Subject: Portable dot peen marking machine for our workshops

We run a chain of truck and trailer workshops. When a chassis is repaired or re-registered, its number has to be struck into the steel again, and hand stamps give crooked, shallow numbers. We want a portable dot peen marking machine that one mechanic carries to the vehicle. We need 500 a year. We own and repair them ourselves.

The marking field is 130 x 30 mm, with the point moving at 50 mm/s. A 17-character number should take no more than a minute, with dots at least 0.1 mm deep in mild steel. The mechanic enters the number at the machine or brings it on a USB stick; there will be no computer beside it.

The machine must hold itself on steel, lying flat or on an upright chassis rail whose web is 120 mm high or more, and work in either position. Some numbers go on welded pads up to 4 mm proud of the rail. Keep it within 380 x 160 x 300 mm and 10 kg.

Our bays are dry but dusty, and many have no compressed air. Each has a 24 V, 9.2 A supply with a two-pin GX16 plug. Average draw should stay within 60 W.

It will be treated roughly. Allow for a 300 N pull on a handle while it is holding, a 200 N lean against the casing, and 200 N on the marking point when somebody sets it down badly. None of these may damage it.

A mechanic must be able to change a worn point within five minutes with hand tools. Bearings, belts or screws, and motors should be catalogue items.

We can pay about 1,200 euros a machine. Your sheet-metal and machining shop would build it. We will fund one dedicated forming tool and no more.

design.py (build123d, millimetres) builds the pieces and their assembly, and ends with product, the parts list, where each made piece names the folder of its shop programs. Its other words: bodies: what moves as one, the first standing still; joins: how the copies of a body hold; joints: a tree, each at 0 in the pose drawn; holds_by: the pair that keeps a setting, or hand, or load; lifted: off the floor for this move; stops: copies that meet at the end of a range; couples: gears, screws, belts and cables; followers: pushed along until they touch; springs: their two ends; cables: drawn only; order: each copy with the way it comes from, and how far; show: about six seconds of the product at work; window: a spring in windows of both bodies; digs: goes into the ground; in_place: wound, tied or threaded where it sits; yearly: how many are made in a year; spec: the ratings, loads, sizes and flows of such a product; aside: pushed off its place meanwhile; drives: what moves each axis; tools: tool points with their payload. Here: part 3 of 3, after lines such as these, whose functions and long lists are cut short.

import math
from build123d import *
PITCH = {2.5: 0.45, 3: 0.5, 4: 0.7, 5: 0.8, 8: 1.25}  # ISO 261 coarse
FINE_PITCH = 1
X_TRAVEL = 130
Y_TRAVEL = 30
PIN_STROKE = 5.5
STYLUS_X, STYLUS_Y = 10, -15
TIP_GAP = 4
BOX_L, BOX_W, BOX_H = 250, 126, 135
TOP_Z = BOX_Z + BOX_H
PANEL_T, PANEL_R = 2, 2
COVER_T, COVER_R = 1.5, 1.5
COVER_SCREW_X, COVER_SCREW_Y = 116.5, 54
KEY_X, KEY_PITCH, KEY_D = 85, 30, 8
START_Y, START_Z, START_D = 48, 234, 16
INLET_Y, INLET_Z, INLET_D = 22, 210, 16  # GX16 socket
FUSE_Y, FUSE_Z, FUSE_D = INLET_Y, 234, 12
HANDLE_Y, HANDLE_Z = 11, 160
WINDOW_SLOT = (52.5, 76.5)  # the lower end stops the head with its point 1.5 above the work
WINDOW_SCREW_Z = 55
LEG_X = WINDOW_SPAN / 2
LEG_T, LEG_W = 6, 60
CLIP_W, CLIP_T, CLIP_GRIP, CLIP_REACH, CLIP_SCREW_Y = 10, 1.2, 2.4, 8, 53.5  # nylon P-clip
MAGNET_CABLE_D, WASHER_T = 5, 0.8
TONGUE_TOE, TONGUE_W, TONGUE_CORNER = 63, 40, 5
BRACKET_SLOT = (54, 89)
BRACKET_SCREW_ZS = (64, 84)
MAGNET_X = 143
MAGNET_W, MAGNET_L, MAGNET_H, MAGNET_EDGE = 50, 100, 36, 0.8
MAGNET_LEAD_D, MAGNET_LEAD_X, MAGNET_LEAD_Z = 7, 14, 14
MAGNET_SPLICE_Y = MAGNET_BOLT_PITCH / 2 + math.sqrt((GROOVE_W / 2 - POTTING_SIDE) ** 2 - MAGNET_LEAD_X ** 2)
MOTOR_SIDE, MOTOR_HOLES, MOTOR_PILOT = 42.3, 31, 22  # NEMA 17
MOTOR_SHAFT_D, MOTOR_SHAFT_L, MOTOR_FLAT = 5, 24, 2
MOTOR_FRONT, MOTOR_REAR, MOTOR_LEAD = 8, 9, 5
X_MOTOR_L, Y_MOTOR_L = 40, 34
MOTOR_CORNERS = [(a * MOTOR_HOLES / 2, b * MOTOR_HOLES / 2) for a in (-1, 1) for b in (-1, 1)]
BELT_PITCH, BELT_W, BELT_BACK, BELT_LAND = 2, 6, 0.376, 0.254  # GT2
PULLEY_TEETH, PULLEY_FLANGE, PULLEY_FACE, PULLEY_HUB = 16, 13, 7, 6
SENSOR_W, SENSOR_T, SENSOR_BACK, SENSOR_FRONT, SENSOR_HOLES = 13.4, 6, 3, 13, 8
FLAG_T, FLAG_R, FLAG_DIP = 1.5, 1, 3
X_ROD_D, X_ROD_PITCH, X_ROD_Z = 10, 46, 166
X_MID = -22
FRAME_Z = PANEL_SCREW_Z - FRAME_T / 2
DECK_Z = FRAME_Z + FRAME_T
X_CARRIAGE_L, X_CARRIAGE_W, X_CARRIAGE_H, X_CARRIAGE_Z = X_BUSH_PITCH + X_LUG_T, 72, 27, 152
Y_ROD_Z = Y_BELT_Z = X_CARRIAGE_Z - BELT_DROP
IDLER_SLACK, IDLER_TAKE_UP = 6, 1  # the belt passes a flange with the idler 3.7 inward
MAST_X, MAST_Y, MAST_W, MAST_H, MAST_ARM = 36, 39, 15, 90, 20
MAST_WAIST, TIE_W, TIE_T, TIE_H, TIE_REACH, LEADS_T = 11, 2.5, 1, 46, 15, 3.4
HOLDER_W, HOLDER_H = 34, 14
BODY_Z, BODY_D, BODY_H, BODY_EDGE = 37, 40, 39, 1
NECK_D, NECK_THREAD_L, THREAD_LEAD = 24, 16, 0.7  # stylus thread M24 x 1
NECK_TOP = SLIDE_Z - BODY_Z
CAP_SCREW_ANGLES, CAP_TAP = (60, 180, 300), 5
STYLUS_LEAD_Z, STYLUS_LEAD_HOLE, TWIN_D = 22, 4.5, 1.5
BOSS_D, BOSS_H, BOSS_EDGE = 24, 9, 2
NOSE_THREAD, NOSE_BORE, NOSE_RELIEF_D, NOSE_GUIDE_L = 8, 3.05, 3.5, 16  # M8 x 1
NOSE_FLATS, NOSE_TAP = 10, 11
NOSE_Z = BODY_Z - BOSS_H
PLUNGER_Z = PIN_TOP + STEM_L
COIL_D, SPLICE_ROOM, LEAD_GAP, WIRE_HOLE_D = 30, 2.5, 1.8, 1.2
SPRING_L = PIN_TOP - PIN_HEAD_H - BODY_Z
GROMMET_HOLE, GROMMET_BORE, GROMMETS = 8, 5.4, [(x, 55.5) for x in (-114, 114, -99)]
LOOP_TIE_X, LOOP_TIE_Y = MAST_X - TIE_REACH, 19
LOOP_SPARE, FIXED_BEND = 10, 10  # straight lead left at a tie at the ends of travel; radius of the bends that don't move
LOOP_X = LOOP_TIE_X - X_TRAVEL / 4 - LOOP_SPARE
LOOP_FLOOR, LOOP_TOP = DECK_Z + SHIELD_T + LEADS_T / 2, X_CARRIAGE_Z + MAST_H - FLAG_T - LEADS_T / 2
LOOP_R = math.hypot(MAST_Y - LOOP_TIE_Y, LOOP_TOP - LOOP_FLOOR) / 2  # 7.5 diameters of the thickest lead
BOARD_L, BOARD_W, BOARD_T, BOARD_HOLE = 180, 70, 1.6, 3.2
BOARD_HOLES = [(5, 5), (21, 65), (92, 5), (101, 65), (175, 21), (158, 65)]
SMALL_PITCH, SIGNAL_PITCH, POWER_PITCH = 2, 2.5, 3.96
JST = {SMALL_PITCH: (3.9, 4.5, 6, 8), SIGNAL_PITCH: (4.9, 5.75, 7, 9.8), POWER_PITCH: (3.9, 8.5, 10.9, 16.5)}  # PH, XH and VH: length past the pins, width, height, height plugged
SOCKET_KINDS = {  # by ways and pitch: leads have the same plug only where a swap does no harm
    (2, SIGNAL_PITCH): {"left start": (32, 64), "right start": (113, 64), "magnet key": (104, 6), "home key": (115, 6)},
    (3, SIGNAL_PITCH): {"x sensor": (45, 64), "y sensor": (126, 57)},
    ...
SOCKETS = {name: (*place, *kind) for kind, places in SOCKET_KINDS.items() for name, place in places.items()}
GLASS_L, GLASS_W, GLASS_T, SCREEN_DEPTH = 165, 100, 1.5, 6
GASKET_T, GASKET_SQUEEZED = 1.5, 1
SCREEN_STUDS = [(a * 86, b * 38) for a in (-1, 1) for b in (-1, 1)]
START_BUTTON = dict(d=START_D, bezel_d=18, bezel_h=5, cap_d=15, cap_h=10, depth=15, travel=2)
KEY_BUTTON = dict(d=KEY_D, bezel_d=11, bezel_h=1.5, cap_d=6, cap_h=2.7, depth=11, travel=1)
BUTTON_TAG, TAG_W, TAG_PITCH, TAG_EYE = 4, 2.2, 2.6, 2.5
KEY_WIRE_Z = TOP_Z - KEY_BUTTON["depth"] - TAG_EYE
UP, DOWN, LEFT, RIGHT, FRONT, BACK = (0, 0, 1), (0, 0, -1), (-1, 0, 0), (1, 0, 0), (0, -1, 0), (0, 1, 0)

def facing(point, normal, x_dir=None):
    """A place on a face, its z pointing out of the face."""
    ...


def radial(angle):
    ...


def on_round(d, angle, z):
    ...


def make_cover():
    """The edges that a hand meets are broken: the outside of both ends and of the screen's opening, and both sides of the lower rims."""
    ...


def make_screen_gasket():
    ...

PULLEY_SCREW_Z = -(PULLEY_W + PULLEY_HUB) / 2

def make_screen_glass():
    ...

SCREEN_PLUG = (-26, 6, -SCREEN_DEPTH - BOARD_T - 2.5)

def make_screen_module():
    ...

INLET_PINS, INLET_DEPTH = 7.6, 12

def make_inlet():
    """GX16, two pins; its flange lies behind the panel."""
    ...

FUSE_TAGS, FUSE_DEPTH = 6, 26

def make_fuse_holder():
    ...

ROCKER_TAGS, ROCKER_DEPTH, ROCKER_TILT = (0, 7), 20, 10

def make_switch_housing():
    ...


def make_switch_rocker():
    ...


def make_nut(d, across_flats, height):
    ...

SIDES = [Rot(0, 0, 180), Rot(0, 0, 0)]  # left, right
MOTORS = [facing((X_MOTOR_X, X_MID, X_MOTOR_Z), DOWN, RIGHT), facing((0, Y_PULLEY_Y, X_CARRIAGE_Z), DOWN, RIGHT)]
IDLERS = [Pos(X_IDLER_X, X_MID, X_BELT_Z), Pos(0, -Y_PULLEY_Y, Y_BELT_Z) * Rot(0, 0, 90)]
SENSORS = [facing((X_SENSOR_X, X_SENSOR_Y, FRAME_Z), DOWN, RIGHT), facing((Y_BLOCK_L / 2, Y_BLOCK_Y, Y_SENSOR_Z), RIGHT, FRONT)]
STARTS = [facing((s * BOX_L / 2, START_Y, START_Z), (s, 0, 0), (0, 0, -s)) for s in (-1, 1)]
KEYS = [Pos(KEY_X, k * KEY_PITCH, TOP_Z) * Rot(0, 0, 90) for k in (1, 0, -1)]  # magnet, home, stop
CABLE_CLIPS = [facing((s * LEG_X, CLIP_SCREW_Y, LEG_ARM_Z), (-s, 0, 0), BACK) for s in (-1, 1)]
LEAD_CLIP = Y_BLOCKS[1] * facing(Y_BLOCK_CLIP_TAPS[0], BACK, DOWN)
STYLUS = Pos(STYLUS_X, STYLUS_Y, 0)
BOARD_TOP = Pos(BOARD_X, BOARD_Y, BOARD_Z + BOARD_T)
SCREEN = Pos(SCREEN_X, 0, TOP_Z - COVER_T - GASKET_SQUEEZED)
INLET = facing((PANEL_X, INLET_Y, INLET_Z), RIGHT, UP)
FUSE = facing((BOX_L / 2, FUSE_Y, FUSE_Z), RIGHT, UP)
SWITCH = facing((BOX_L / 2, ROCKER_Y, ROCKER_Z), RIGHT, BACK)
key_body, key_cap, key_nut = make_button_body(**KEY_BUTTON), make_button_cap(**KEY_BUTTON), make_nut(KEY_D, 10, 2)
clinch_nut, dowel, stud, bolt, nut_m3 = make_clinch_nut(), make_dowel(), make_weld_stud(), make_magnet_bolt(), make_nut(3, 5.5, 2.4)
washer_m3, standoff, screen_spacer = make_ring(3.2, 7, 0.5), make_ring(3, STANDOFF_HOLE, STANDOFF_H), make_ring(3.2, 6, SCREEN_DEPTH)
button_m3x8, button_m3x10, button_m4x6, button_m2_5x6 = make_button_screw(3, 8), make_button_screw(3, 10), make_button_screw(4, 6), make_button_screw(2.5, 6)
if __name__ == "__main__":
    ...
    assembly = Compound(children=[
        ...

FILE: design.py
        INLET * make_inlet(),  # Supply inlet-1
        INLET * Pos(0, 0, PANEL_T) * make_nut(INLET_D, 18, 2),  # Inlet nut-1
        FUSE * make_fuse_holder(),  # Fuse holder-1
        FUSE * Pos(0, 0, -PANEL_T - 3) * make_nut(FUSE_D, 15, 3),  # Fuse nut-1
        SWITCH * make_switch_housing(),  # Main switch-1
        SWITCH * Pos(0, 0, 1) * Rot(0, -ROCKER_TILT, 0) * make_switch_rocker(),  # Main rocker-1

        Pos(0, 0, TOP_Z) * make_cover(),  # Cover-1
        *[side * Pos(COVER_SCREW_X, s * COVER_SCREW_Y, TOP_Z) * button_m4x6 for side in SIDES for s in (-1, 1)],  # Cover screw
        SCREEN * make_screen_gasket(),  # Screen gasket-1
        SCREEN * make_screen_glass(),  # Screen glass-1
        SCREEN * make_screen_module(),  # Screen module-1
        *[SCREEN * facing((x, y, GASKET_SQUEEZED), DOWN) * stud for x, y in SCREEN_STUDS],  # Screen stud
        *[SCREEN * Pos(x, y, -SCREEN_DEPTH) * screen_spacer for x, y in SCREEN_STUDS],  # Screen spacer
        *[SCREEN * facing((x, y, -SCREEN_DEPTH - BOARD_T), DOWN) * nut_m3 for x, y in SCREEN_STUDS],  # Screen nut
        *[place * key_body for place in KEYS],  # Top button
        *[place * key_cap for place in KEYS],  # Top cap
        *[place * Pos(0, 0, -COVER_T - 2) * key_nut for place in KEYS],  # Top nut
    ])


# ================================================================ product
def copies(name, *numbers):
    return [f"{name}-{n}" for n in numbers]


def every(name, count):
    return copies(name, *range(1, count + 1))


def put(names, way=None, travel=30):
    names = [names] if isinstance(names, str) else names
    return {"put": names, "from": way, "travel": travel} if way else {"put": names}


def slip(name, inboard, shift, way, travel=50):
    """Comes in beside its place, so that a flange passes the belt, and then slides home."""
    return {"put": [name], "path": [tuple(Vector(inboard) * shift), tuple(Vector(way) * travel)]}


def thread(male, d, start, end, pitch=None):
    return {"male": male, "d": d, "pitch": pitch or PITCH[d], "from": start, "to": end}


def axial_thread(male, d, z0, z1, pitch=FINE_PITCH):
    return [thread(male, d, (0, 0, z0), (0, 0, z1), pitch)]


def made(folder, material, finish, **more):
    return {"folder": folder, "material": material, "finish": finish, **more}


def bought(name, material, finish, grams, **more):
    return {"bought": name, "material": material, "finish": finish, "grams": grams, **more}


def at(place, x=0, y=0, z=0):
    return [round(v, 3) for v in (place * Pos(x, y, z)).position]


def heading(place, way):
    return [round(a - b, 3) for a, b in zip(at(place, *way), at(place))]


def on(body, *points):
    return [[body, list(point), list(way)] for point, way in points]


def plug_top(name, shift=0):
    x, y, _, pitch = SOCKETS[name]
    return at(BOARD_TOP, x + shift, y, JST[pitch][-1])


def into_plug(name, rise, way=FRONT, shift=0):
    """The last quarter turn of a lead, from level flight down into its plug."""
    end = plug_top(name, shift)
    return on("head", (tuple(Vector(end) + (Vector(UP) - Vector(way)) * rise), way), (end, DOWN))


def cable(d, finish, *runs):
    return {"d": d, "finish": finish, "through": [point for run in runs for point in run]}


def through_clip(place, d, way, aside=(0, 0, 0)):
    centre = Vector(at(place, -CLIP_REACH - d / 2, 0, d / 2 + CLIP_T)) + Vector(aside)
    return [(tuple(centre + Vector(way) * s * CLIP_W / 2), way) for s in (-1, 1)]


def service_loop(x, y, top, bottom):
    """Spare length, so that the cover can be set down beside the box with its leads plugged in."""
    return [((x, y, top), LEFT), ((x - (top - bottom) / 2, y, (top + bottom) / 2), DOWN), ((x, y, bottom), RIGHT)]


def button_wires(name, leaving, route, rise):
    """A wire from the side of each tag, the two side by side all the way to the plug."""
    _, _, place, kind = next(button for button in BUTTONS if button[0] == name)
    return [cable(1.2, finish,
                  on("head", (at(Pos(Vector(leaving) * TAG_W / 2) * place, s * TAG_PITCH / 2, 0, -kind["depth"] - TAG_EYE), leaving),
                     *[(tuple(Vector(point) + Vector(heading(place, RIGHT)) * 0.9 * s), way) for point, way in route]),
                  into_plug(name, rise, shift=s * SOCKETS[name][-1] / 2)) for s, finish in ((-1, "yellow plastic"), (1, "blue plastic"))]


def magnet_cable(side, name, bow, crossing):
    """Out of the foot's potting, in a slack bow behind the leg, through its clip, up through a grommet and round the end of the mast's way."""
    x, y = GROMMETS[side > 0]
    outlet = side * MAGNET_X + MAGNET_LEAD_X
    return cable(MAGNET_CABLE_D, "black rubber",
                 on(f"{name} foot", ((outlet, MAGNET_SPLICE_Y, MAGNET_LEAD_Z), BACK), ((outlet, MAGNET_L / 2, MAGNET_LEAD_Z), BACK)),
                 on("head", bow, ((side * 114, 38, 98), (-0.25 * side, -0.15, 1)), *through_clip(CABLE_CLIPS[side > 0], MAGNET_CABLE_D, UP),
                    ((x, y, FRAME_Z), UP), ((x, y, DECK_Z + 3), UP), *crossing),
                 into_plug(f"{name} magnet", 18, (-side, 0, 0)))


def moving_lead(name, d, finish, lane, *start, shift=0):
    """Up the mast and out under its arm, round a half circle that rolls on the shield, and past the shield's tie to its plug."""
    x, upper, lower = MAST_X - FLAG_T - LEADS_T / 2, MAST_Y + lane, LOOP_TIE_Y + lane
    plug = Vector(plug_top(name, shift))
    riser = Vector(LOOP_TIE_X + TIE_W + FIXED_BEND, lower, plug.Z)
    over = (plug - riser) / 2
    return cable(d, finish, *start,
                 on("x carriage", ((x, upper, X_CARRIAGE_Z + TIE_H - 4), UP), ((x, upper, LOOP_TOP - FIXED_BEND), UP),
                    ((x - FIXED_BEND, upper, LOOP_TOP), LEFT), ((LOOP_X, upper, LOOP_TOP), LEFT)),
                 on("head", ((LOOP_X - LOOP_R, (upper + lower) / 2, (LOOP_TOP + LOOP_FLOOR) / 2), (0, lower - upper, LOOP_FLOOR - LOOP_TOP)),
                    ((LOOP_X, lower, LOOP_FLOOR), RIGHT), ((LOOP_TIE_X + TIE_W, lower, LOOP_FLOOR), RIGHT), ((riser.X, lower, LOOP_FLOOR + FIXED_BEND), UP),
                    (riser, UP), (riser + over + Vector(UP) * over.length, over), (plug, DOWN)))


BEIGE, ZINC, ALUMINIUM, TURNED = "#bcbaa6 paint", "zinc steel", "aluminium 6061-T6", "free-cutting steel 11SMnPb30"
X_MOTOR = "hybrid stepper motor 42 x 40, 1.8 degrees, 1.5 A 7 W, 0.42 N m, D shaft 5 x 24, with lead"
Y_MOTOR = "hybrid stepper motor 42 x 34, 1.8 degrees, 1.2 A 5 W, 0.26 N m, D shaft 5 x 24, with high-flex PUR lead"
MOTOR_THREADS = [thread(False, 3, (x, y, 0), (x, y, -4.5)) for x, y in MOTOR_CORNERS]
IDLER = "toothed idler pulley GT2, 16 teeth, 6 mm belt, on two ball bearings MR63ZZ"
SCREEN_UNIT = "7 inch serial touch screen module, 800 x 480, 5 V 3 W"
START_UNIT = "panel push button 16 mm, momentary, raised, blue, 3 A"
KEY_UNIT = "metal panel push button 8 mm, momentary, normally closed, 24 V 1 A"
INLET_UNIT = "GX16 supply socket, rear mounted, 2 pins, 24 V 7 A"
FUSE_UNIT = "panel fuse holder 5 x 20, M12, with fuse T 4 A"
SWITCH_UNIT = "snap-in rocker switch KCD1, on-off, 24 V 10 A"
DEGREES_PER_MM = 360 / (PULLEY_TEETH * BELT_PITCH)
FOOT_RANGE = [BRACKET_SCREW_ZS[1] - BRACKET_SLOT[1], BRACKET_SCREW_ZS[0] - BRACKET_SLOT[0]]
WINDOW_RANGE = [WINDOW_SCREW_Z - WINDOW_SLOT[1], WINDOW_SCREW_Z - WINDOW_SLOT[0]]
CONNECTORS = {(2, SIGNAL_PITCH): ("Socket 2 way", "Plug 2 way"), (3, SIGNAL_PITCH): ("Socket 3 way", "Plug 3 way"), (4, SIGNAL_PITCH): ("Socket 4 way", "Plug 4 way"),
              (2, POWER_PITCH): ("Power socket", "Power plug"), (3, POWER_PITCH): ("Power socket 3 way", "Power plug 3 way"), (4, POWER_PITCH): ("Power socket 4 way", "Power plug 4 way"),
              (2, SMALL_PITCH): ("Small socket 2 way", "Small plug 2 way"), (4, SMALL_PITCH): ("Small socket 4 way", "Small plug 4 way")}

ALL_SOCKETS = [name for kind, (socket, _) in CONNECTORS.items() for name in every(socket, len(SOCKET_KINDS[kind]))]
ALL_PLUGS = [name for kind, (_, plug) in CONNECTORS.items() for name in every(plug, len(SOCKET_KINDS[kind]))]
BUTTONS = [*[(f"{side} start", f"Start cap-{n}", place, START_BUTTON) for n, (side, place) in enumerate(zip(("left", "right"), STARTS), 1)],
           *[(f"{job} key", f"Top cap-{n}", place, KEY_BUTTON) for n, (job, place) in enumerate(zip(("magnet", "home", "stop"), KEYS), 1)]]
Y_SLIDER = ["Y carriage-1", *every("Y bush", 2), *every("Y circlip", 4), "Y flag-1", *copies("Flag screw", 5, 6), *copies("Dowel", 3, 4),
            "Belt anchor-2", "Belt clamp-2", *copies("Anchor screw", 3, 4), *copies("Clamp screw", 3, 4)]
DOTS = [(-60, 28), (-50, 2), (-40, 28), (-15, 28), (-15, 2), (10, 2), (10, 28), (30, 2), (30, 28)]

product = {
    "name": "Portable dot peen marking machine",
    "yearly": 500,
    "pieces": {
        "Cover": made("cover", "steel DC01", BEIGE),
        "Screen gasket": made("screen_gasket", "foam", "black rubber"),
        "Left panel": made("left_panel", "mild steel S235", BEIGE),
        "Right panel": made("right_panel", "mild steel S235", BEIGE),
        "Handle": made("handle", "PA6-GF30", "black plastic"),
        "Leg": made("leg", ALUMINIUM, "aluminium"),
        "Window plate": made("window_plate", "mild steel S235", ZINC),
        "Foot bracket": made("foot_bracket", "mild steel S235", ZINC),
        "Magnet body": made("magnet_body", "mild steel S235", ZINC),
        "Stage frame": made("stage_frame", ALUMINIUM, "aluminium"),
        "X end block": made("x_end_block", ALUMINIUM, "aluminium"),
        "X rod": made("x_rod", "hardened shaft steel", "ground steel"),
        "Motor bridge": made("motor_bridge", ALUMINIUM, "aluminium"),
        "X carriage": made("x_carriage", ALUMINIUM, "aluminium"),
        "Y plate": made("y_plate", ALUMINIUM, "aluminium"),
        "Y end block": made("y_end_block", ALUMINIUM, "aluminium"),
        "Y rod": made("y_rod", "hardened shaft steel", "ground steel"),
        "Y carriage": made("y_carriage", ALUMINIUM, "black anodised"),
        "Belt anchor": made("belt_anchor", ALUMINIUM, "aluminium"),
        "Belt clamp": made("belt_clamp", "steel DC01", ZINC),
        "X flag": made("x_flag", "steel DC01", ZINC),
        "Y flag": made("y_flag", "steel DC01", ZINC),
        "Cable mast": made("cable_mast", "steel DC01", ZINC),
        "Shield": made("shield", "galvanised steel DX51D", ZINC),
        "Controller board": made("controller_board", "FR4", "green plastic"),
        "Slide": made("slide", ALUMINIUM, "black anodised"),
        "Holder": made("holder", TURNED, "nickel", threads=axial_thread(False, NECK_D, 0, HOLDER_H)),
        "Stylus body": made("stylus_body", TURNED, "nickel", threads=axial_thread(True, NECK_D, NECK_TOP, NECK_TOP - NECK_THREAD_L)),
        "Pole cap": made("pole_cap", TURNED, "nickel", threads=axial_thread(False, NOSE_THREAD, -BOSS_H, NOSE_TAP - BOSS_H)),
        "Nose": made("nose", "stainless steel 420", "stainless steel", threads=axial_thread(True, NOSE_THREAD, BOSS_H, 2 * FINE_PITCH)),
        "Plunger": made("plunger", TURNED, "chrome"),
        "Bobbin": made("bobbin", "PA6", "white plastic"),
        "Return spring": made("return_spring", "spring steel", "spring steel"),
        "Pin": bought("carbide marking pin 3 x 56 with steel head 6 x 4, ground h6, 90 degree point, 92 HRA", "tungsten carbide", "blackened steel", 6.4),
        "Lead grommet": bought("rubber sleeve grommet, hole 4.5, bore 3.1", "rubber", "light grey rubber", 0.05, flexible=True),
        "Magnet grommet": bought("rubber sleeve grommet, hole 7, bore 5.1", "rubber", "black rubber", 0.12, flexible=True),
        "Seat ring": {"bought": "ORING 9x3"},
        "Plunger sleeve": bought("dry-running polymer plain bush 14 x 16 x 20", "acetal (POM)", "#e3d48a plastic", 1.4),
        "Plunger buffer": bought("polyurethane buffer washer 8.7 x 13 x 2, 95 Shore A", "TPU", "#d9a441 plastic", 0.18),
        "Stylus coil": bought("solenoid winding, enamelled copper wire 0.45 mm, 520 turns, 4.1 ohm, 24 V pulsed, 7 W", "copper", "copper", 54),  # the wire is bought and wound in house
        "Magnet coil": bought("self-bonded coil wrapped in polyester tape, enamelled copper wire 0.355 mm, 1200 turns, 24 V 14 W", "copper", "copper", 205),  # wound to order, no stock part
        "Potting": bought("epoxy potting resin", "epoxy resin", "black plastic", 30),
        "Stylus potting": bought("epoxy potting resin, thermally conductive", "epoxy resin", "black plastic", 9),
        "X motor caps": bought(X_MOTOR, "die-cast aluminium", "aluminium", 53, threads=MOTOR_THREADS),
        "X motor stator": bought(X_MOTOR, "laminated steel", "black paint", 160),
        "X motor rotor": bought(X_MOTOR, "steel", "ground steel", 67),
        "Y motor caps": bought(Y_MOTOR, "die-cast aluminium", "aluminium", 53, threads=MOTOR_THREADS),
        "Y motor stator": bought(Y_MOTOR, "laminated steel", "black paint", 117),
        "Y motor rotor": bought(Y_MOTOR, "steel", "ground steel", 50),
        "Pulley": bought("flanged GT2 belt pulley with hub, 16 teeth, face 7, bore 5", "aluminium 6061", "aluminium", 3.3,
                         threads=[thread(False, 3, on_round(MOTOR_SHAFT_D, a, PULLEY_SCREW_Z), on_round(PULLEY_FLANGE, a, PULLEY_SCREW_Z)) for a in (0, 90)]),
        "Idler wheel": bought(IDLER, "aluminium 6061", "aluminium", 1.4),
        "Idler outer rings": bought(IDLER, "bearing steel", "ground steel", 0.5),
        "Idler inner rings": bought(IDLER, "bearing steel", "ground steel", 0.7),
        "X belt": bought("timing belt round-tooth 2 mm, 6 wide, endless, 392 long, 196 teeth", "rubber", "black rubber", 2.9, flexible=True),
        "Y belt": bought("timing belt round-tooth 2 mm, 6 wide, endless, 176 long, 88 teeth", "rubber", "black rubber", 1.3, flexible=True),
        "X bush": bought("linear ball bearing LM10UU, 10 x 19 x 29, with wipers, 372 N", "bearing steel", "ground steel", 30),
        "Y bush": bought("linear ball bearing LM8LUU, 8 x 15 x 45, with wipers, 431 N", "bearing steel", "ground steel", 31),
        "X circlip": bought("shaft circlip DIN 471 19 x 1.2, groove 18 x 1.3", "spring steel", "blackened steel", 1.2, flexible=True),
        "Y circlip": bought("shaft circlip DIN 471 15 x 1, groove 14.3 x 1.1", "spring steel", "blackened steel", 0.7, flexible=True),
        "X buffer": bought("polyurethane buffer washer 9.7 x 18 x 5", "TPU", "#d9a441 plastic", 1.1),
        "Y buffer": bought("polyurethane buffer washer 7.7 x 14 x 4", "TPU", "#d9a441 plastic", 0.5),
        "Home sensor": bought("optical fork sensor, slot 6, NPN, 5 to 24 V 0.1 W, with high-flex PUR lead", "PBT", "black plastic", 3),
        "Screen glass": bought(SCREEN_UNIT, "glass", "#5e5f5c plastic", 62),
        "Screen module": bought(SCREEN_UNIT, "FR4", "green plastic", 175),
        "Stepper driver": bought("DRV8825 stepper driver module with heat sink and socket strips, 45 V 2.2 A", "FR4", "#5b2d84 plastic", 5),
        "USB socket": bought("stacked USB A board socket, 5 V", "tinned steel", "nickel", 5),
        "Socket 2 way": bought("JST XH board socket, 2 ways, 3 A", "PA66", "white plastic", 0.3),
        "Socket 3 way": bought("JST XH board socket, 3 ways, 3 A", "PA66", "white plastic", 0.4),
        "Socket 4 way": bought("JST XH board socket, 4 ways, 3 A", "PA66", "white plastic", 0.5),
        "Power socket": bought("JST VH board socket, 2 ways, 10 A", "PA66", "white plastic", 0.7),
        "Power socket 3 way": bought("JST VH board socket, 3 ways, 10 A", "PA66", "white plastic", 1),
        "Power socket 4 way": bought("JST VH board socket, 4 ways, 10 A", "PA66", "white plastic", 1.3),
        "Small socket 2 way": bought("JST PH board socket, 2 ways, 2 A", "PA66", "white plastic", 0.15),
        "Small socket 4 way": bought("JST PH board socket, 4 ways, 2 A", "PA66", "white plastic", 0.25),
        "Plug 2 way": bought("JST XH crimp plug, 2 ways, 3 A", "PA66", "white plastic", 0.2),
        "Plug 3 way": bought("JST XH crimp plug, 3 ways, 3 A", "PA66", "white plastic", 0.3),
        "Plug 4 way": bought("JST XH crimp plug, 4 ways, 3 A", "PA66", "white plastic", 0.4),
        "Power plug": bought("JST VH crimp plug, 2 ways, 10 A", "PA66", "white plastic", 0.7),
        "Power plug 3 way": bought("JST VH crimp plug, 3 ways, 10 A", "PA66", "white plastic", 1),
        "Power plug 4 way": bought("JST VH crimp plug, 4 ways, 10 A", "PA66", "white plastic", 1.3),
        "Small plug 2 way": bought("JST PH crimp plug, 2 ways, 2 A", "PA66", "white plastic", 0.1),
        "Small plug 4 way": bought("JST PH crimp plug, 4 ways, 2 A", "PA66", "white plastic", 0.2),
        "Start button": bought(START_UNIT, "nickel brass", "nickel", 11, threads=axial_thread(True, START_D, 0, -START_BUTTON["depth"])),
        "Start cap": bought(START_UNIT, "PC", "#1467c4 plastic", 1.5),
        "Start nut": bought(START_UNIT, "nickel brass", "nickel", 2, threads=axial_thread(False, START_D, 0, 3)),
        "Top button": bought(KEY_UNIT, "nickel brass", "chrome", 3, threads=axial_thread(True, KEY_D, 0, -KEY_BUTTON["depth"], 0.75)),
        "Top cap": bought(KEY_UNIT, "nickel brass", "chrome", 0.6),
        "Top nut": bought(KEY_UNIT, "nickel brass", "nickel", 0.6, threads=axial_thread(False, KEY_D, 0, 2, 0.75)),
        "Supply inlet": bought(INLET_UNIT, "zinc alloy, nickel plated", "nickel", 11.7, threads=axial_thread(True, INLET_D, 0, 11.5)),
        "Inlet nut": bought(INLET_UNIT, "brass, nickel plated", "nickel", 1.4, threads=axial_thread(False, INLET_D, 0, 2)),
        "Fuse holder": bought(FUSE_UNIT, "bakelite", "black plastic", 6, threads=axial_thread(True, FUSE_D, 0, -10)),
        "Fuse nut": bought(FUSE_UNIT, "nickel brass", "nickel", 2, threads=axial_thread(False, FUSE_D, 0, 3)),
        "Main switch": bought(SWITCH_UNIT, "pa66", "black plastic", 3),
        "Main rocker": bought(SWITCH_UNIT, "pa66", "black plastic", 1),
        "Grommet": bought("push-in rubber grommet with a tapered lip, hole 8, bore 5.4, panel 1.2", "rubber", "black rubber", 0.3, flexible=True),
        "Mast tie": bought("cable tie 2.5 x 100, nylon, 80 N", "PA66", "black plastic", 0.2, flexible=True),
        "Shield tie": bought("cable tie 2.5 x 100, nylon, 80 N", "PA66", "black plastic", 0.2, flexible=True),
        "Screen stud": bought("weld stud M3 x 12, ISO 13918 PT, steel 4.8, copper plated", "mild steel S235", "copper", 0.61, threads=axial_thread(True, 3, 2, 12, PITCH[3])),
        "Screen spacer": bought("aluminium round spacer M3 x 6, plain, outside 6", "aluminium", "aluminium", 0.33),
        "Idler spacer": bought("aluminium round spacer M3 x 8, plain, outside 8", "aluminium", "aluminium", 0.91),
        "Cable clip": bought("nylon cable clip, P form, for 5 mm, M4", "PA66", "black plastic", 0.6, flexible=True),
        "Lead clip": bought("nylon cable clip, P form, for 3 mm, M4", "PA66", "black plastic", 0.5, flexible=True),
        "Magnet washer": bought("spring lock washer M8, DIN 7980, square section, 8.1 x 12.7 x 2", ZINC, ZINC, 1.1),
        "Holder screw": {"bought": "ISO4762 M3x20", "finish": "nickel"},
        "Window screw": {"bought": "ISO4762 M4x8", "finish": "nickel"},
        "Bracket screw": {"bought": "ISO4762 M4x10", "finish": "nickel"},
        "Cap screw": {"bought": "ISO7380 M2.5x6", "finish": "nickel"},
        "Cover screw": {"bought": "ISO7380 M4x6", "finish": "nickel"},
        **{name: {"bought": size} for name, size in {
            "Frame screw": "ISO10642 M4x16", "Carriage screw": "ISO10642 M4x16", "Leg screw": "ISO10642 M5x16",
            "Rod set screw": "ISO4026 M4x6", "Pulley set screw": "ISO4026 M3x4",
            "X motor screw": "ISO4762 M3x8", "Y motor screw": "ISO4762 M3x6", "Anchor screw": "ISO4762 M3x25",
            "Bridge screw": "ISO4762 M4x12", "Y block screw": "ISO4762 M4x20", "Slide screw": "ISO4762 M4x16", "Handle screw": "ISO4762 M4x8",
            "X idler screw": "ISO7380 M3x16", "Y idler screw": "ISO7380 M3x25", "Clamp screw": "ISO7380 M3x8", "Sensor screw": "ISO7380 M3x10",
            "Flag screw": "ISO7045 M3x6", "Shield screw": "ISO7045 M3x6", "Board screw": "ISO7045 M3x6",
            "Bracket washer": "ISO7089 M4", "Bridge washer": "ISO7089 M4", "Clip screw": "ISO7380 M4x8", "Panel screw": "ISO7045 M5x10",
            "Magnet bolt": "ISO4017 M8x16", "Idler nut": "ISO4032 M3", "Screen nut": "ISO4032 M3", "Idler washer": "ISO7089 M3",
            "Cover nut": "CLINCH M4", "Handle nut": "CLINCH M4", "Standoff": "STANDOFF M3x8", "Dowel": "ISO2338 3x8"}.items()},
    },
    "bodies": {
        "head": ["Stage frame-1"],
        "x carriage": ["X carriage-1", *every("X bush", 4), *every("X circlip", 8), "Y plate-1", *copies("Dowel", 1, 2), *every("Carriage screw", 4),
                       "Belt anchor-1", "Belt clamp-1", *copies("Anchor screw", 1, 2), *copies("Clamp screw", 1, 2),
                       "Y motor caps-1", "Y motor stator-1", *every("Y motor screw", 4), "Y belt-1",
                       "Idler inner rings-2", "Idler washer-2", "Idler spacer-1", "Y idler screw-1", "Idler nut-1",
                       *every("Y end block", 2), *every("Y block screw", 4), *every("Y rod", 2), *copies("Rod set screw", 5, 6, 7, 8), *every("Y buffer", 4),
                       "Home sensor-2", *copies("Sensor screw", 3, 4), "X flag-1", "Cable mast-1", *every("Mast tie", 2), "Lead clip-1", "Clip screw-3", *every("Flag screw", 4)],
        "y carriage": [*Y_SLIDER, "Slide-1", *every("Slide screw", 2), "Holder-1", *every("Holder screw", 4),
                       "Stylus body-1", "Lead grommet-1", "Seat ring-1", "Plunger sleeve-1", "Bobbin-1", "Stylus coil-1", "Stylus potting-1",
                       "Pole cap-1", *every("Cap screw", 3), "Nose-1", "Return spring-1"],
        "striker": ["Plunger-1", "Plunger buffer-1"],
        "pin": ["Pin-1"],
        "x rotor": ["X motor rotor-1", "Pulley-1", *copies("Pulley set screw", 1, 2)],
        "y rotor": ["Y motor rotor-1", "Pulley-2", *copies("Pulley set screw", 3, 4)],
        "x idler": ["Idler wheel-1", "Idler outer rings-1"],
        "y idler": ["Idler wheel-2", "Idler outer rings-2"],
        "window": ["Window plate-1"],
        "left foot": ["Foot bracket-1", "Magnet body-1", "Magnet coil-1", "Potting-1", "Magnet grommet-1", *copies("Magnet washer", 1, 2), *copies("Magnet bolt", 1, 2)],
        "right foot": ["Foot bracket-2", "Magnet body-2", "Magnet coil-2", "Potting-2", "Magnet grommet-2", *copies("Magnet washer", 3, 4), *copies("Magnet bolt", 3, 4)],
        **{f"{name} cap": [cap] for name, cap, _, _ in BUTTONS},
        "rocker": ["Main rocker-1"],
    },
    # The threads of stage and stylus are locked with medium-strength compound; the nose is only tightened on its collar
    "joins": [
        ["Plunger buffer-1", "Plunger-1", "press"],
        ["Plunger sleeve-1", "Stylus body-1", "press"],
        *[["Stylus potting-1", name, "glue"] for name in ("Stylus body-1", "Bobbin-1", "Stylus coil-1")],
        ["Lead grommet-1", "Stylus body-1", "press"],
        ["Stylus coil-1", "Bobbin-1", "linked"],
        ["Main switch-1", "Right panel-1", "snap"],
        ["Screen gasket-1", "Cover-1", "glue"],  # self-adhesive
        *[[name, "Cable mast-1", "tie"] for name in every("Mast tie", 2)],
        ["Shield tie-1", "Shield-1", "tie"],
        *[[f"{name}-{n}", f"Magnet body-{n}", "glue"] for name in ("Magnet coil", "Potting") for n in (1, 2)],
        *[[f"Magnet grommet-{n}", f"Magnet body-{n}", "press"] for n in (1, 2)],
        *[[name, f"{axis} carriage-1", "glue"] for axis, count in (("X", 4), ("Y", 2)) for name in every(f"{axis} bush", count)],  # retaining compound, cured with the rods through
        *[[f"{axis} buffer-{n}", f"{axis} rod-{2 - n % 2}", "press"] for axis in "XY" for n in (1, 2, 3, 4)],
        *[[f"Dowel-{n}", "X carriage-1" if n < 3 else "Y carriage-1", "press"] for n in (1, 2, 3, 4)],  # m6 in H7 is a push fit; the mating piece shuts them in
        *[[f"{name}-{n}", "Left panel-1" if n < 3 else "Right panel-1", "press"] for name in ("Cover nut", "Handle nut") for n in (1, 2, 3, 4)],
        *[[name, "Shield-1", "snap"] for name in every("Grommet", len(GROMMETS))],
        *[[name, "Shield-1", "press"] for name in every("Standoff", len(BOARD_HOLES))],
        *[[name, "Cover-1", "weld"] for name in every("Screen stud", 4)],  # capacitor discharge, before the powder coat
        *[[name, "Controller board-1", "solder"] for name in [*ALL_SOCKETS, *every("Stepper driver", 2), "USB socket-1"]],
        *[[plug, socket, "press"] for plug, socket in zip(ALL_PLUGS, ALL_SOCKETS)],  # they click in and are drawn by hand
    ],
    "joints": [
        {"name": "x", "type": "slide", "on": "head", "moves": "x carriage", "at": [0, X_MID, X_ROD_Z], "axis": RIGHT, "range": [-X_TRAVEL / 2, X_TRAVEL / 2]},
        {"name": "y", "type": "slide", "on": "x carriage", "moves": "y carriage", "at": [0, STYLUS_Y, Y_ROD_Z], "axis": BACK, "range": [-Y_TRAVEL / 2 - STYLUS_Y, Y_TRAVEL / 2 - STYLUS_Y]},
        {"name": "plunger", "type": "slide", "on": "y carriage", "moves": "striker", "at": at(STYLUS, z=PLUNGER_Z), "axis": DOWN, "range": [0, PIN_STROKE]},
        {"name": "pin", "type": "slide", "on": "y carriage", "moves": "pin", "at": at(STYLUS, z=NOSE_Z), "axis": DOWN, "range": [0, PIN_STROKE]},
        {"name": "x motor", "type": "hinge", "on": "head", "moves": "x rotor", "at": at(MOTORS[0]), "axis": UP},
        {"name": "y motor", "type": "hinge", "on": "x carriage", "moves": "y rotor", "at": at(MOTORS[1]), "axis": UP},
        {"name": "x idler", "type": "hinge", "on": "head", "moves": "x idler", "at": at(IDLERS[0]), "axis": UP},
        {"name": "y idler", "type": "hinge", "on": "x carriage", "moves": "y idler", "at": at(IDLERS[1]), "axis": UP},
        {"name": "window setting", "type": "slide", "on": "head", "moves": "window", "at": [LEG_X, 0, WINDOW_SCREW_Z], "axis": UP, "range": WINDOW_RANGE, "lifted": True, "holds_by": ["Window screw-1", "Window plate-1"]},
        {"name": "left leg setting", "type": "slide", "on": "head", "moves": "left foot", "at": [-LEG_X - LEG_T, 0, BRACKET_SCREW_ZS[0]], "axis": UP, "range": FOOT_RANGE, "lifted": True, "holds_by": ["Bracket washer-1", "Foot bracket-1"]},
        {"name": "right leg setting", "type": "slide", "on": "head", "moves": "right foot", "at": [LEG_X + LEG_T, 0, BRACKET_SCREW_ZS[0]], "axis": UP, "range": FOOT_RANGE, "lifted": True, "holds_by": ["Bracket washer-5", "Foot bracket-2"]},
        *[{"name": name, "type": "slide", "on": "head", "moves": f"{name} cap", "at": at(place), "axis": heading(place, DOWN), "range": [0, kind["travel"]]} for name, _, place, kind in BUTTONS],
        {"name": "main switch", "type": "hinge", "on": "head", "moves": "rocker", "at": at(SWITCH, z=1), "axis": heading(SWITCH, BACK), "range": [0, 2 * ROCKER_TILT], "holds_by": ["Main rocker-1", "Main switch-1"]},
    ],
    "stops": [
        {"joint": "plunger", "at": 0, "between": ["Plunger-1", "Seat ring-1"]},
        {"joint": "plunger", "at": PIN_STROKE, "between": ["Plunger buffer-1", "Pole cap-1"]},
        *[{"joint": "window setting", "at": end, "between": ["Window plate-1", "Window screw-1"]} for end in WINDOW_RANGE],
        *[{"joint": "left leg setting", "at": end, "between": ["Foot bracket-1", f"Bracket screw-{n}"]} for end, n in zip(FOOT_RANGE, (3, 1))],
        *[{"joint": "right leg setting", "at": end, "between": ["Foot bracket-2", f"Bracket screw-{n}"]} for end, n in zip(FOOT_RANGE, (7, 5))],
    ],
    # Each belt runs with its carriage, though it is listed with the body that carries its pulleys
    "couples": [
        {"follows": "x motor", "drive": "x", "ratio": -DEGREES_PER_MM, "between": ["Pulley-1", "Belt anchor-1"], "belt": "X belt-1"},
        {"follows": "y motor", "drive": "y", "ratio": DEGREES_PER_MM, "between": ["Pulley-2", "Belt anchor-2"], "belt": "Y belt-1"},
        {"follows": "x idler", "drive": "x motor", "between": ["Idler wheel-1", "Pulley-1"], "belt": "X belt-1"},
        {"follows": "y idler", "drive": "y motor", "between": ["Idler wheel-2", "Pulley-2"], "belt": "Y belt-1"},
    ],
    "followers": [{"joint": "pin", "between": ["Pin-1", "Plunger-1"], "toward": -1}],
    "springs": [{"copy": "Return spring-1", "from": ["y carriage", at(STYLUS, z=BODY_Z)], "to": ["pin", at(STYLUS, z=BODY_Z + SPRING_L)]}],
    # Rated: the belt's working pull, or half the holding torque at the pulley. Peak: the holding torque.
    # The plunger: the solenoid's pull at 3.2 A, at the start of the stroke and at its middle. A 7 ms pulse gives a blow of 0.06 J.
    "drives": [
        {"joint": "x", "by": ["X motor stator-1", "X motor rotor-1"], "rated": 26, "peak": 82, "speed": 50, "brake": False},
        {"joint": "y", "by": ["Y motor stator-1", "Y motor rotor-1"], "rated": 25, "peak": 51, "speed": 50, "brake": False},
        {"joint": "plunger", "by": ["Stylus coil-1", "Plunger-1"], "rated": 18, "peak": 30, "speed": 1500, "brake": False},
    ],
    "tools": [{"on": "Pin-1", "at": at(STYLUS, z=TIP_GAP), "payload_kg": 0}],  # it carries nothing but its own stylus
    "digs": ["Pin-1"],
    # Rails, all:
    #   +24V  24 V from a 9.2 A desk supply, which can open either fuse: inlet, fuse T 4 A, main switch, "supply" plug (JST VH, 4 ways).
    #         Feeds the magnets and the 5 V converter.
    #   VDRV  24 V 5 A, +24V behind relay K1. Feeds both drivers and, through a fuse T 2 A, the stylus.
    #   +5V   5 V 3 A from the LM2596: screen, sensors, USB sticks.   +3V3  3.3 V 0.8 A from the AMS1117: processor and memory.
    #   VBAT  3 V from a CR1220 cell: the clock for date codes.
    # The stop key (normally closed) drops three relays, which stay off until the home key has them set again: K1 cuts VDRV
    # and opens their holding contact, K2 and K3 short the motors' windings. The processor reads the key. The magnets stay on.
    # Loads and inputs:
    #   X motor 1.5 A, Y motor 1.2 A   a DRV8825 each (2.2 A)                4 x 0.14 mm2 lead, JST XH (3 A)
    #   stylus coil, 7 ms, to 3.2 A    MOSFETs at both ends, 8 ms at most;   2 x 0.35 mm2 grey twin lead, JST VH (10 A), 2 ways
    #                                  two diodes empty it into the rail
    #   two magnets, 0.6 A each        MOSFET Q2 with a flywheel diode       2 x 0.5 mm2 black cables, JST VH, 3 ways
    #   X and Y home sensors           pulled-up inputs                      3 x 0.14 mm2, JST XH
    #   two start buttons, two keys    pulled-up inputs                      2 x 0.14 mm2, JST XH
    #   stop key, 24 V                 in the relays' coil circuit           2 x 0.14 mm2, JST PH (2 A)
    #   USB stick                      host port behind a TVS array          socket on the board
    #   touch screen, 0.6 A            serial port                           4 x 0.14 mm2, JST PH
    # Each VH plug uses only its outer ways, so one that is forced onto another size of socket closes no circuit.
    # The steppers count from their home sensors: there is no holding brake, encoder or fan. On a wall, a stopped carriage
    # sinks to its buffers at about 30 mm/s against its shorted motor.
    # The three leads that travel are high-flex PUR cable; the braided sleeve round their loop is left undrawn
    "cables": [
        magnet_cable(-1, "left", ((-131, 72, 40), (0.1, -0.1, 1)), [((-112, 34, 216), (0.1, -1, 0.15)), ((-105, 15, 226), (0.6, -1, 0.7)), ((-82, 5, 236), RIGHT)]),
        magnet_cable(1, "right", ((136, 71, 24), (-1, 0, 0.8)), [((108, 30, 221.5), (-0.1, -1, 0)), ((90, 7, 229), (-1, -0.25, 0.45))]),
        *[moving_lead("stylus", TWIN_D, "light grey plastic", 3.3 + e,
                      on("y carriage", (at(STYLUS, -COIL_D / 2, -e, BODY_Z + STYLUS_LEAD_Z), LEFT), (at(STYLUS, -BODY_D / 2, -e, BODY_Z + STYLUS_LEAD_Z), LEFT),
                         ((-21 - e, -4, 72), (0, 0.7, 1)), ((-17 - e, 12, 96), (0, 1, 0.8))),
                      on("x carriage", ((-21 - e, 56 + e, 124), (0, 0.2, 1)), *through_clip(LEAD_CLIP, 2 * TWIN_D, RIGHT, (0, e, 0)),
                         ((28, 57.5 + e, 141.5), RIGHT), ((37, 57.5 + e, 151), UP), ((33, 53 + e, 168), (-0.3, -0.6, 1))),
                      shift=-e * POWER_PITCH / TWIN_D) for e in (-TWIN_D / 2, TWIN_D / 2)],
        moving_lead("y motor", 3.2, "black plastic", -3.2,
                    on("x carriage", (at(MOTORS[1], MOTOR_SIDE / 2, 0, MOTOR_LEAD - Y_MOTOR_L), RIGHT))),
        moving_lead("y sensor", 3, "dark grey plastic", 0.1,
                    on("x carriage", (at(SENSORS[1], -1, -SENSOR_W / 2, SENSOR_T - 1.5), UP), ((35.3, 50, 154), UP), ((30.5, 44.5, 172), (0, -0.4, 1)))),
        cable(3.2, "black plastic", on("head", (at(MOTORS[0], -MOTOR_SIDE / 2, 0, MOTOR_LEAD - X_MOTOR_L), LEFT), (plug_top("x motor"), DOWN))),
        cable(3, "dark grey plastic", on("head", (at(SENSORS[0], 9, -SENSOR_W / 2, SENSOR_T / 2), BACK), ((*GROMMETS[2], DECK_Z - 3), UP), ((*GROMMETS[2], DECK_Z + 5), UP), ((-95, 38, 216), (0.25, -1, 0.4))),
              into_plug("x sensor", 12, (0.6, -0.8, 0))),
        cable(3, "light grey plastic", on("head", (at(SCREEN, *SCREEN_PLUG), RIGHT), ((15, 4, 245), RIGHT), ((26, -7, 244), FRONT), ((15, -18, 243), LEFT),
                                         *service_loop(-98, -18, 243, 221), ((-46, -18, 222), RIGHT)),
              into_plug("screen", 11, BACK)),
        *button_wires("left start", FRONT, [((-99, 28, 228), (0.8, -1, -0.6))], 8),
        *button_wires("right start", FRONT, [((107, 34, 240), (0, -1, 0.7)), ((90, 17, 247), LEFT), ((40, 16, 240), LEFT), ((2, 20, 228), (-1, 0, -0.6))], 7),
        *button_wires("magnet key", LEFT, [((58, 6, KEY_WIRE_Z), (-1, -1.4, 0)), ((10, -36, KEY_WIRE_Z), LEFT), *service_loop(-90, -36, KEY_WIRE_Z, 224)], 8),
        *button_wires("home key", LEFT, [((66, -12, 248), (-1, -1, 0)), ((20, -32, 242), LEFT), *service_loop(-95, -32, 242, 227)], 12),
        *button_wires("stop key", LEFT, [((45, -33, 244), (-1, 0, -0.2)), ((10, -28, 238), LEFT), *service_loop(-98, -28, 238, 229)], 14),
        cable(2, "red plastic", on("head", (at(INLET, INLET_PINS / 2, 0, -INLET_DEPTH), LEFT), (at(INLET, INLET_PINS / 2, 0, -FUSE_DEPTH), LEFT), ((89, INLET_Y, 222.5), UP), (at(FUSE, -FUSE_TAGS / 2, 0, -FUSE_DEPTH), RIGHT))),
        cable(2, "red plastic", on("head", (at(FUSE, FUSE_TAGS / 2, 0, -FUSE_DEPTH), LEFT), ((89, 10, 242), FRONT), (at(SWITCH, ROCKER_TAGS[1], 0, -ROCKER_DEPTH), RIGHT))),
        cable(2, "red plastic", on("head", (at(SWITCH, ROCKER_TAGS[0], 0, -ROCKER_DEPTH), LEFT), ((62, -14, 244), (-1, -0.2, 0))), into_plug("supply", 22, shift=-1.5 * POWER_PITCH)),
        cable(2, "black plastic", on("head", (at(INLET, -INLET_PINS / 2, 0, -INLET_DEPTH), LEFT), ((75, 18, 208), (-1, -0.3, 0)), ((58.5, -5, 215), FRONT), ((56, -27, 223), (-0.5, -1, 0.4))), into_plug("supply", 9, shift=1.5 * POWER_PITCH)),
    ],
    # Each belt is laid over its first wheel while it is slack. The second wheel enters the loop inboard of its place,
    # is drawn out along the slots with a spring balance (20 N) and is screwed fast.
    # The leads of screen and keys are plugged in with the cover standing on its end in front of the box.
    "order": [
        *[{"group": f"{axis} belt set", "steps": [
            put(f"Belt anchor-{n}"), put(f"{axis} belt-1", UP), put(f"Belt clamp-{n}", way), put(copies("Clamp screw", 2 * n - 1, 2 * n), way)]}
          for axis, n, way in (("X", 1, BACK), ("Y", 2, RIGHT))],
        {"group": "Y guide", "steps": [
            put("Y carriage-1"), put(copies("Dowel", 3, 4), DOWN), put(every("Y bush", 2), BACK, 60),
            put(copies("Y circlip", 1, 3), FRONT), put(copies("Y circlip", 2, 4), BACK),
            put("@Y belt set", UP), put(copies("Anchor screw", 3, 4), UP),
            put("Y flag-1", RIGHT), put(copies("Flag screw", 5, 6), RIGHT),
            put(every("Y rod", 2), BACK, 120), put(copies("Y buffer", 1, 2), FRONT), put(copies("Y buffer", 3, 4), BACK),
            put("Y end block-1", FRONT), put("Y end block-2", BACK), put(copies("Rod set screw", 5, 6, 7, 8), UP),
            put("Home sensor-2", RIGHT), put(copies("Sensor screw", 3, 4), RIGHT)]},
        {"group": "Y idler", "steps": [put(["Idler wheel-2", "Idler outer rings-2", "Idler inner rings-2"]), put("Idler washer-2", UP), put("Idler spacer-1", UP)]},
        {"group": "X guide", "steps": [
            put("X carriage-1"), put(copies("Dowel", 1, 2), DOWN),
            put(copies("X bush", 1, 2), LEFT, 40), put(copies("X circlip", 1, 3), LEFT), {"put": copies("X circlip", 2, 4), "path": [[8, 0, 0], [0, 0, 40]]},
            put(copies("X bush", 3, 4), RIGHT, 40), put(copies("X circlip", 6, 8), RIGHT), {"put": copies("X circlip", 5, 7), "path": [[-8, 0, 0], [0, 0, 40]]},
            put("@X belt set", UP), put(copies("Anchor screw", 1, 2), UP),
            put("Y plate-1", DOWN), put(every("Carriage screw", 4), DOWN),
            put(["Y motor caps-1", "Y motor stator-1", "Y motor rotor-1"], UP, 80), put(every("Y motor screw", 4), DOWN),
            put("X flag-1", UP, 60), put("Cable mast-1", RIGHT), put(every("Flag screw", 4), UP, 100),
            put("Pulley-2", DOWN), put("Pulley set screw-3", RIGHT), put("Pulley set screw-4", FRONT),
            slip("@Y guide", BACK, 3, DOWN), put(every("Y block screw", 4), DOWN),
            {**slip("@Y idler", BACK, IDLER_SLACK, DOWN), "aside": dict.fromkeys(Y_SLIDER, (0, Y_TRAVEL / 2, 0))},
            put("Idler nut-1", UP, 50), put("Y idler screw-1", DOWN, 50),
            put(every("X rod", 2), RIGHT, 240), put(copies("X buffer", 1, 2), LEFT), put(copies("X buffer", 3, 4), RIGHT),
            put("X end block-1", LEFT), put("X end block-2", RIGHT)]},
        {"group": "X drive", "steps": [
            put("Motor bridge-1"), put(["X motor caps-1", "X motor stator-1", "X motor rotor-1"], UP), put(every("X motor screw", 4), DOWN),
            put("Pulley-1", DOWN), put("Pulley set screw-1", RIGHT), put("Pulley set screw-2", FRONT)]},
        {"group": "shield", "steps": [put("Shield-1"), put(every("Standoff", len(BOARD_HOLES)), DOWN), put(every("Grommet", len(GROMMETS)), UP)]},
        {"group": "controller", "steps": [put("Controller board-1"), put([*ALL_SOCKETS, *every("Stepper driver", 2), "USB socket-1"], UP)]},
        {"group": "coil", "steps": [put("Bobbin-1"), {"put": ["Stylus coil-1"], "in_place": "wound"}]},
        {"group": "striker", "steps": [put("Plunger-1"), put("Plunger buffer-1", DOWN)]},
        {"group": "stylus", "steps": [
            put("Stylus body-1"), put("Lead grommet-1", LEFT), put("Seat ring-1", DOWN, 60), put("Plunger sleeve-1", DOWN, 60),
            put("@coil", DOWN, 50), {"put": ["Stylus potting-1"], "in_place": "poured"}, put("@striker", DOWN, 60),
            put("Pole cap-1", DOWN, 60), *[put(f"Cap screw-{n}", radial(angle)) for n, angle in enumerate(CAP_SCREW_ANGLES, 1)],
            put("Pin-1", DOWN, 50), put("Return spring-1", DOWN, 60), put("Nose-1", DOWN, 50)]},
        {"group": "left end", "steps": [
            put("Left panel-1"), put(copies("Cover nut", 1, 2), DOWN), put(copies("Handle nut", 1, 2), RIGHT),
            put("Handle-1", LEFT), put(copies("Handle screw", 1, 2), LEFT, 40),
            put(["Start button-1", "Start cap-1"], LEFT), put("Start nut-1", RIGHT)]},
        {"group": "right end", "steps": [
            put("Right panel-1"), put(copies("Cover nut", 3, 4), DOWN), put(copies("Handle nut", 3, 4), LEFT),
            put("Handle-2", RIGHT), put(copies("Handle screw", 3, 4), RIGHT, 40),
            put(["Start button-2", "Start cap-2"], RIGHT), put("Start nut-2", LEFT),
            put("Supply inlet-1", LEFT), put("Inlet nut-1", RIGHT), put("Fuse holder-1", RIGHT), put("Fuse nut-1", LEFT),
            put(["Main switch-1", "Main rocker-1"], RIGHT)]},
        *[{"group": f"{side} foot", "steps": [
            put(f"Magnet body-{n}"), put(f"Magnet grommet-{n}", BACK), put(f"Magnet coil-{n}", DOWN), {"put": [f"Potting-{n}"], "in_place": "poured"},
            put(f"Foot bracket-{n}", UP), *[put(copies(name, 2 * n - 1, 2 * n), UP) for name in ("Magnet washer", "Magnet bolt")]]} for side, n in (("left", 1), ("right", 2))],
        {"group": "cover", "steps": [
            put("Cover-1"), put(every("Screen stud", 4), DOWN, 140), put(every("Screen spacer", 4), DOWN, 140), put("Screen gasket-1", DOWN, 140),
            put(["Screen glass-1", "Screen module-1"], DOWN, 140), put(every("Screen nut", 4), DOWN, 140),
            *[put([f"Top button-{n}", f"Top cap-{n}"], UP) for n in (1, 2, 3)], put(every("Top nut", 3), DOWN, 140)]},
        put("Stage frame-1"),
        put("Home sensor-1", DOWN), put(copies("Sensor screw", 1, 2), DOWN),
        put("Idler washer-1", DOWN), put(["Idler wheel-1", "Idler outer rings-1", "Idler inner rings-1"], DOWN), put("X idler screw-1", DOWN),
        put("@X guide", DOWN, 60), put(every("Frame screw", 4), UP), put(every("Rod set screw", 4), UP),
        slip("@X drive", LEFT, IDLER_SLACK, UP), put(every("Bridge washer", 4), UP, 60), put(every("Bridge screw", 4), UP, 60),
        put("Leg-1", LEFT), put(copies("Leg screw", 1, 2, 3, 4), LEFT), put("Leg-2", RIGHT), put(copies("Leg screw", 5, 6, 7, 8), RIGHT),
        put("Slide-1", DOWN), put(every("Slide screw", 2), DOWN), put("Holder-1", DOWN), put(every("Holder screw", 4), DOWN),
        put("@stylus", DOWN, 110),
        put("Window plate-1", DOWN, 60), put(copies("Window screw", 1, 2), RIGHT), put(copies("Window screw", 3, 4), LEFT),
        put("@left foot", LEFT), put(copies("Bracket washer", 1, 2, 3, 4), LEFT), put(copies("Bracket screw", 1, 2, 3, 4), LEFT),
        put("@right foot", RIGHT), put(copies("Bracket washer", 5, 6, 7, 8), RIGHT), put(copies("Bracket screw", 5, 6, 7, 8), RIGHT),
        put("Cable clip-1", RIGHT), put("Clip screw-1", RIGHT), put("Cable clip-2", LEFT), put("Clip screw-2", LEFT), put("Lead clip-1", BACK), put("Clip screw-3", BACK),
        put("@shield", UP, 60), put(every("Shield screw", 4), UP),
        put("@controller", UP, 50), put(every("Board screw", len(BOARD_HOLES)), UP),
        put("@left end", LEFT, 40), put(copies("Panel screw", 1, 2), LEFT), put("@right end", RIGHT, 40), put(copies("Panel screw", 3, 4), RIGHT),
        put(ALL_PLUGS, UP), {"put": [*every("Mast tie", 2), "Shield tie-1"], "in_place": "tied"},
        put("@cover", UP, 150), put(every("Cover screw", 4), UP),
    ],
    "show": [
        {"move": {"magnet key": KEY_BUTTON["travel"]}, "seconds": 0.15}, {"move": {"magnet key": 0}, "seconds": 0.1},
        {"move": {"left start": START_BUTTON["travel"]}, "seconds": 0.15}, {"move": {"left start": 0}, "seconds": 0.1},
        {"move": {"x": -X_TRAVEL / 2, "y": Y_TRAVEL}, "seconds": 1.3},
        *[step for (x, y), before in zip(DOTS, [(-X_TRAVEL / 2, Y_TRAVEL), *DOTS]) for step in (
            {"move": {"x": x, "y": y}, "seconds": round(max(abs(x - before[0]), abs(y - before[1])) / 50, 2)},
            {"move": {"plunger": TIP_GAP}, "seconds": 0.06}, {"move": {"plunger": 0}, "seconds": 0.06})],
        {"move": {"x": 0, "y": 0}, "seconds": 0.6},
    ],
    "spec": {
        "size": [2 * (LEG_X + LEG_T + TONGUE_TOE), BOX_W, TOP_Z + KEY_BUTTON["cap_h"]],
        "grams": 7500,
        "volts": 24, "watts": 60,  # no IP rating: the underside is open
        "work": [{"drive": "x", "by": "motor", "out": "x", "travel": X_TRAVEL, "newtons": 20, "rated": 26},  # its own weight on a wall
                 {"drive": "y", "by": "motor", "out": "y", "travel": Y_TRAVEL, "newtons": 10, "rated": 25}],
        "loads": [{"on": "Handle-1", "newtons": 300, "way": UP}, {"on": "Handle-2", "newtons": 300, "way": RIGHT},  # a hand's pull with the magnets on
                  {"on": "Cover-1", "newtons": 200, "way": BACK, "at": [0, -BOX_W / 2, HANDLE_Z]},
                  {"on": "Nose-1", "newtons": 200, "way": UP}],  # set down on its nose
    },
}
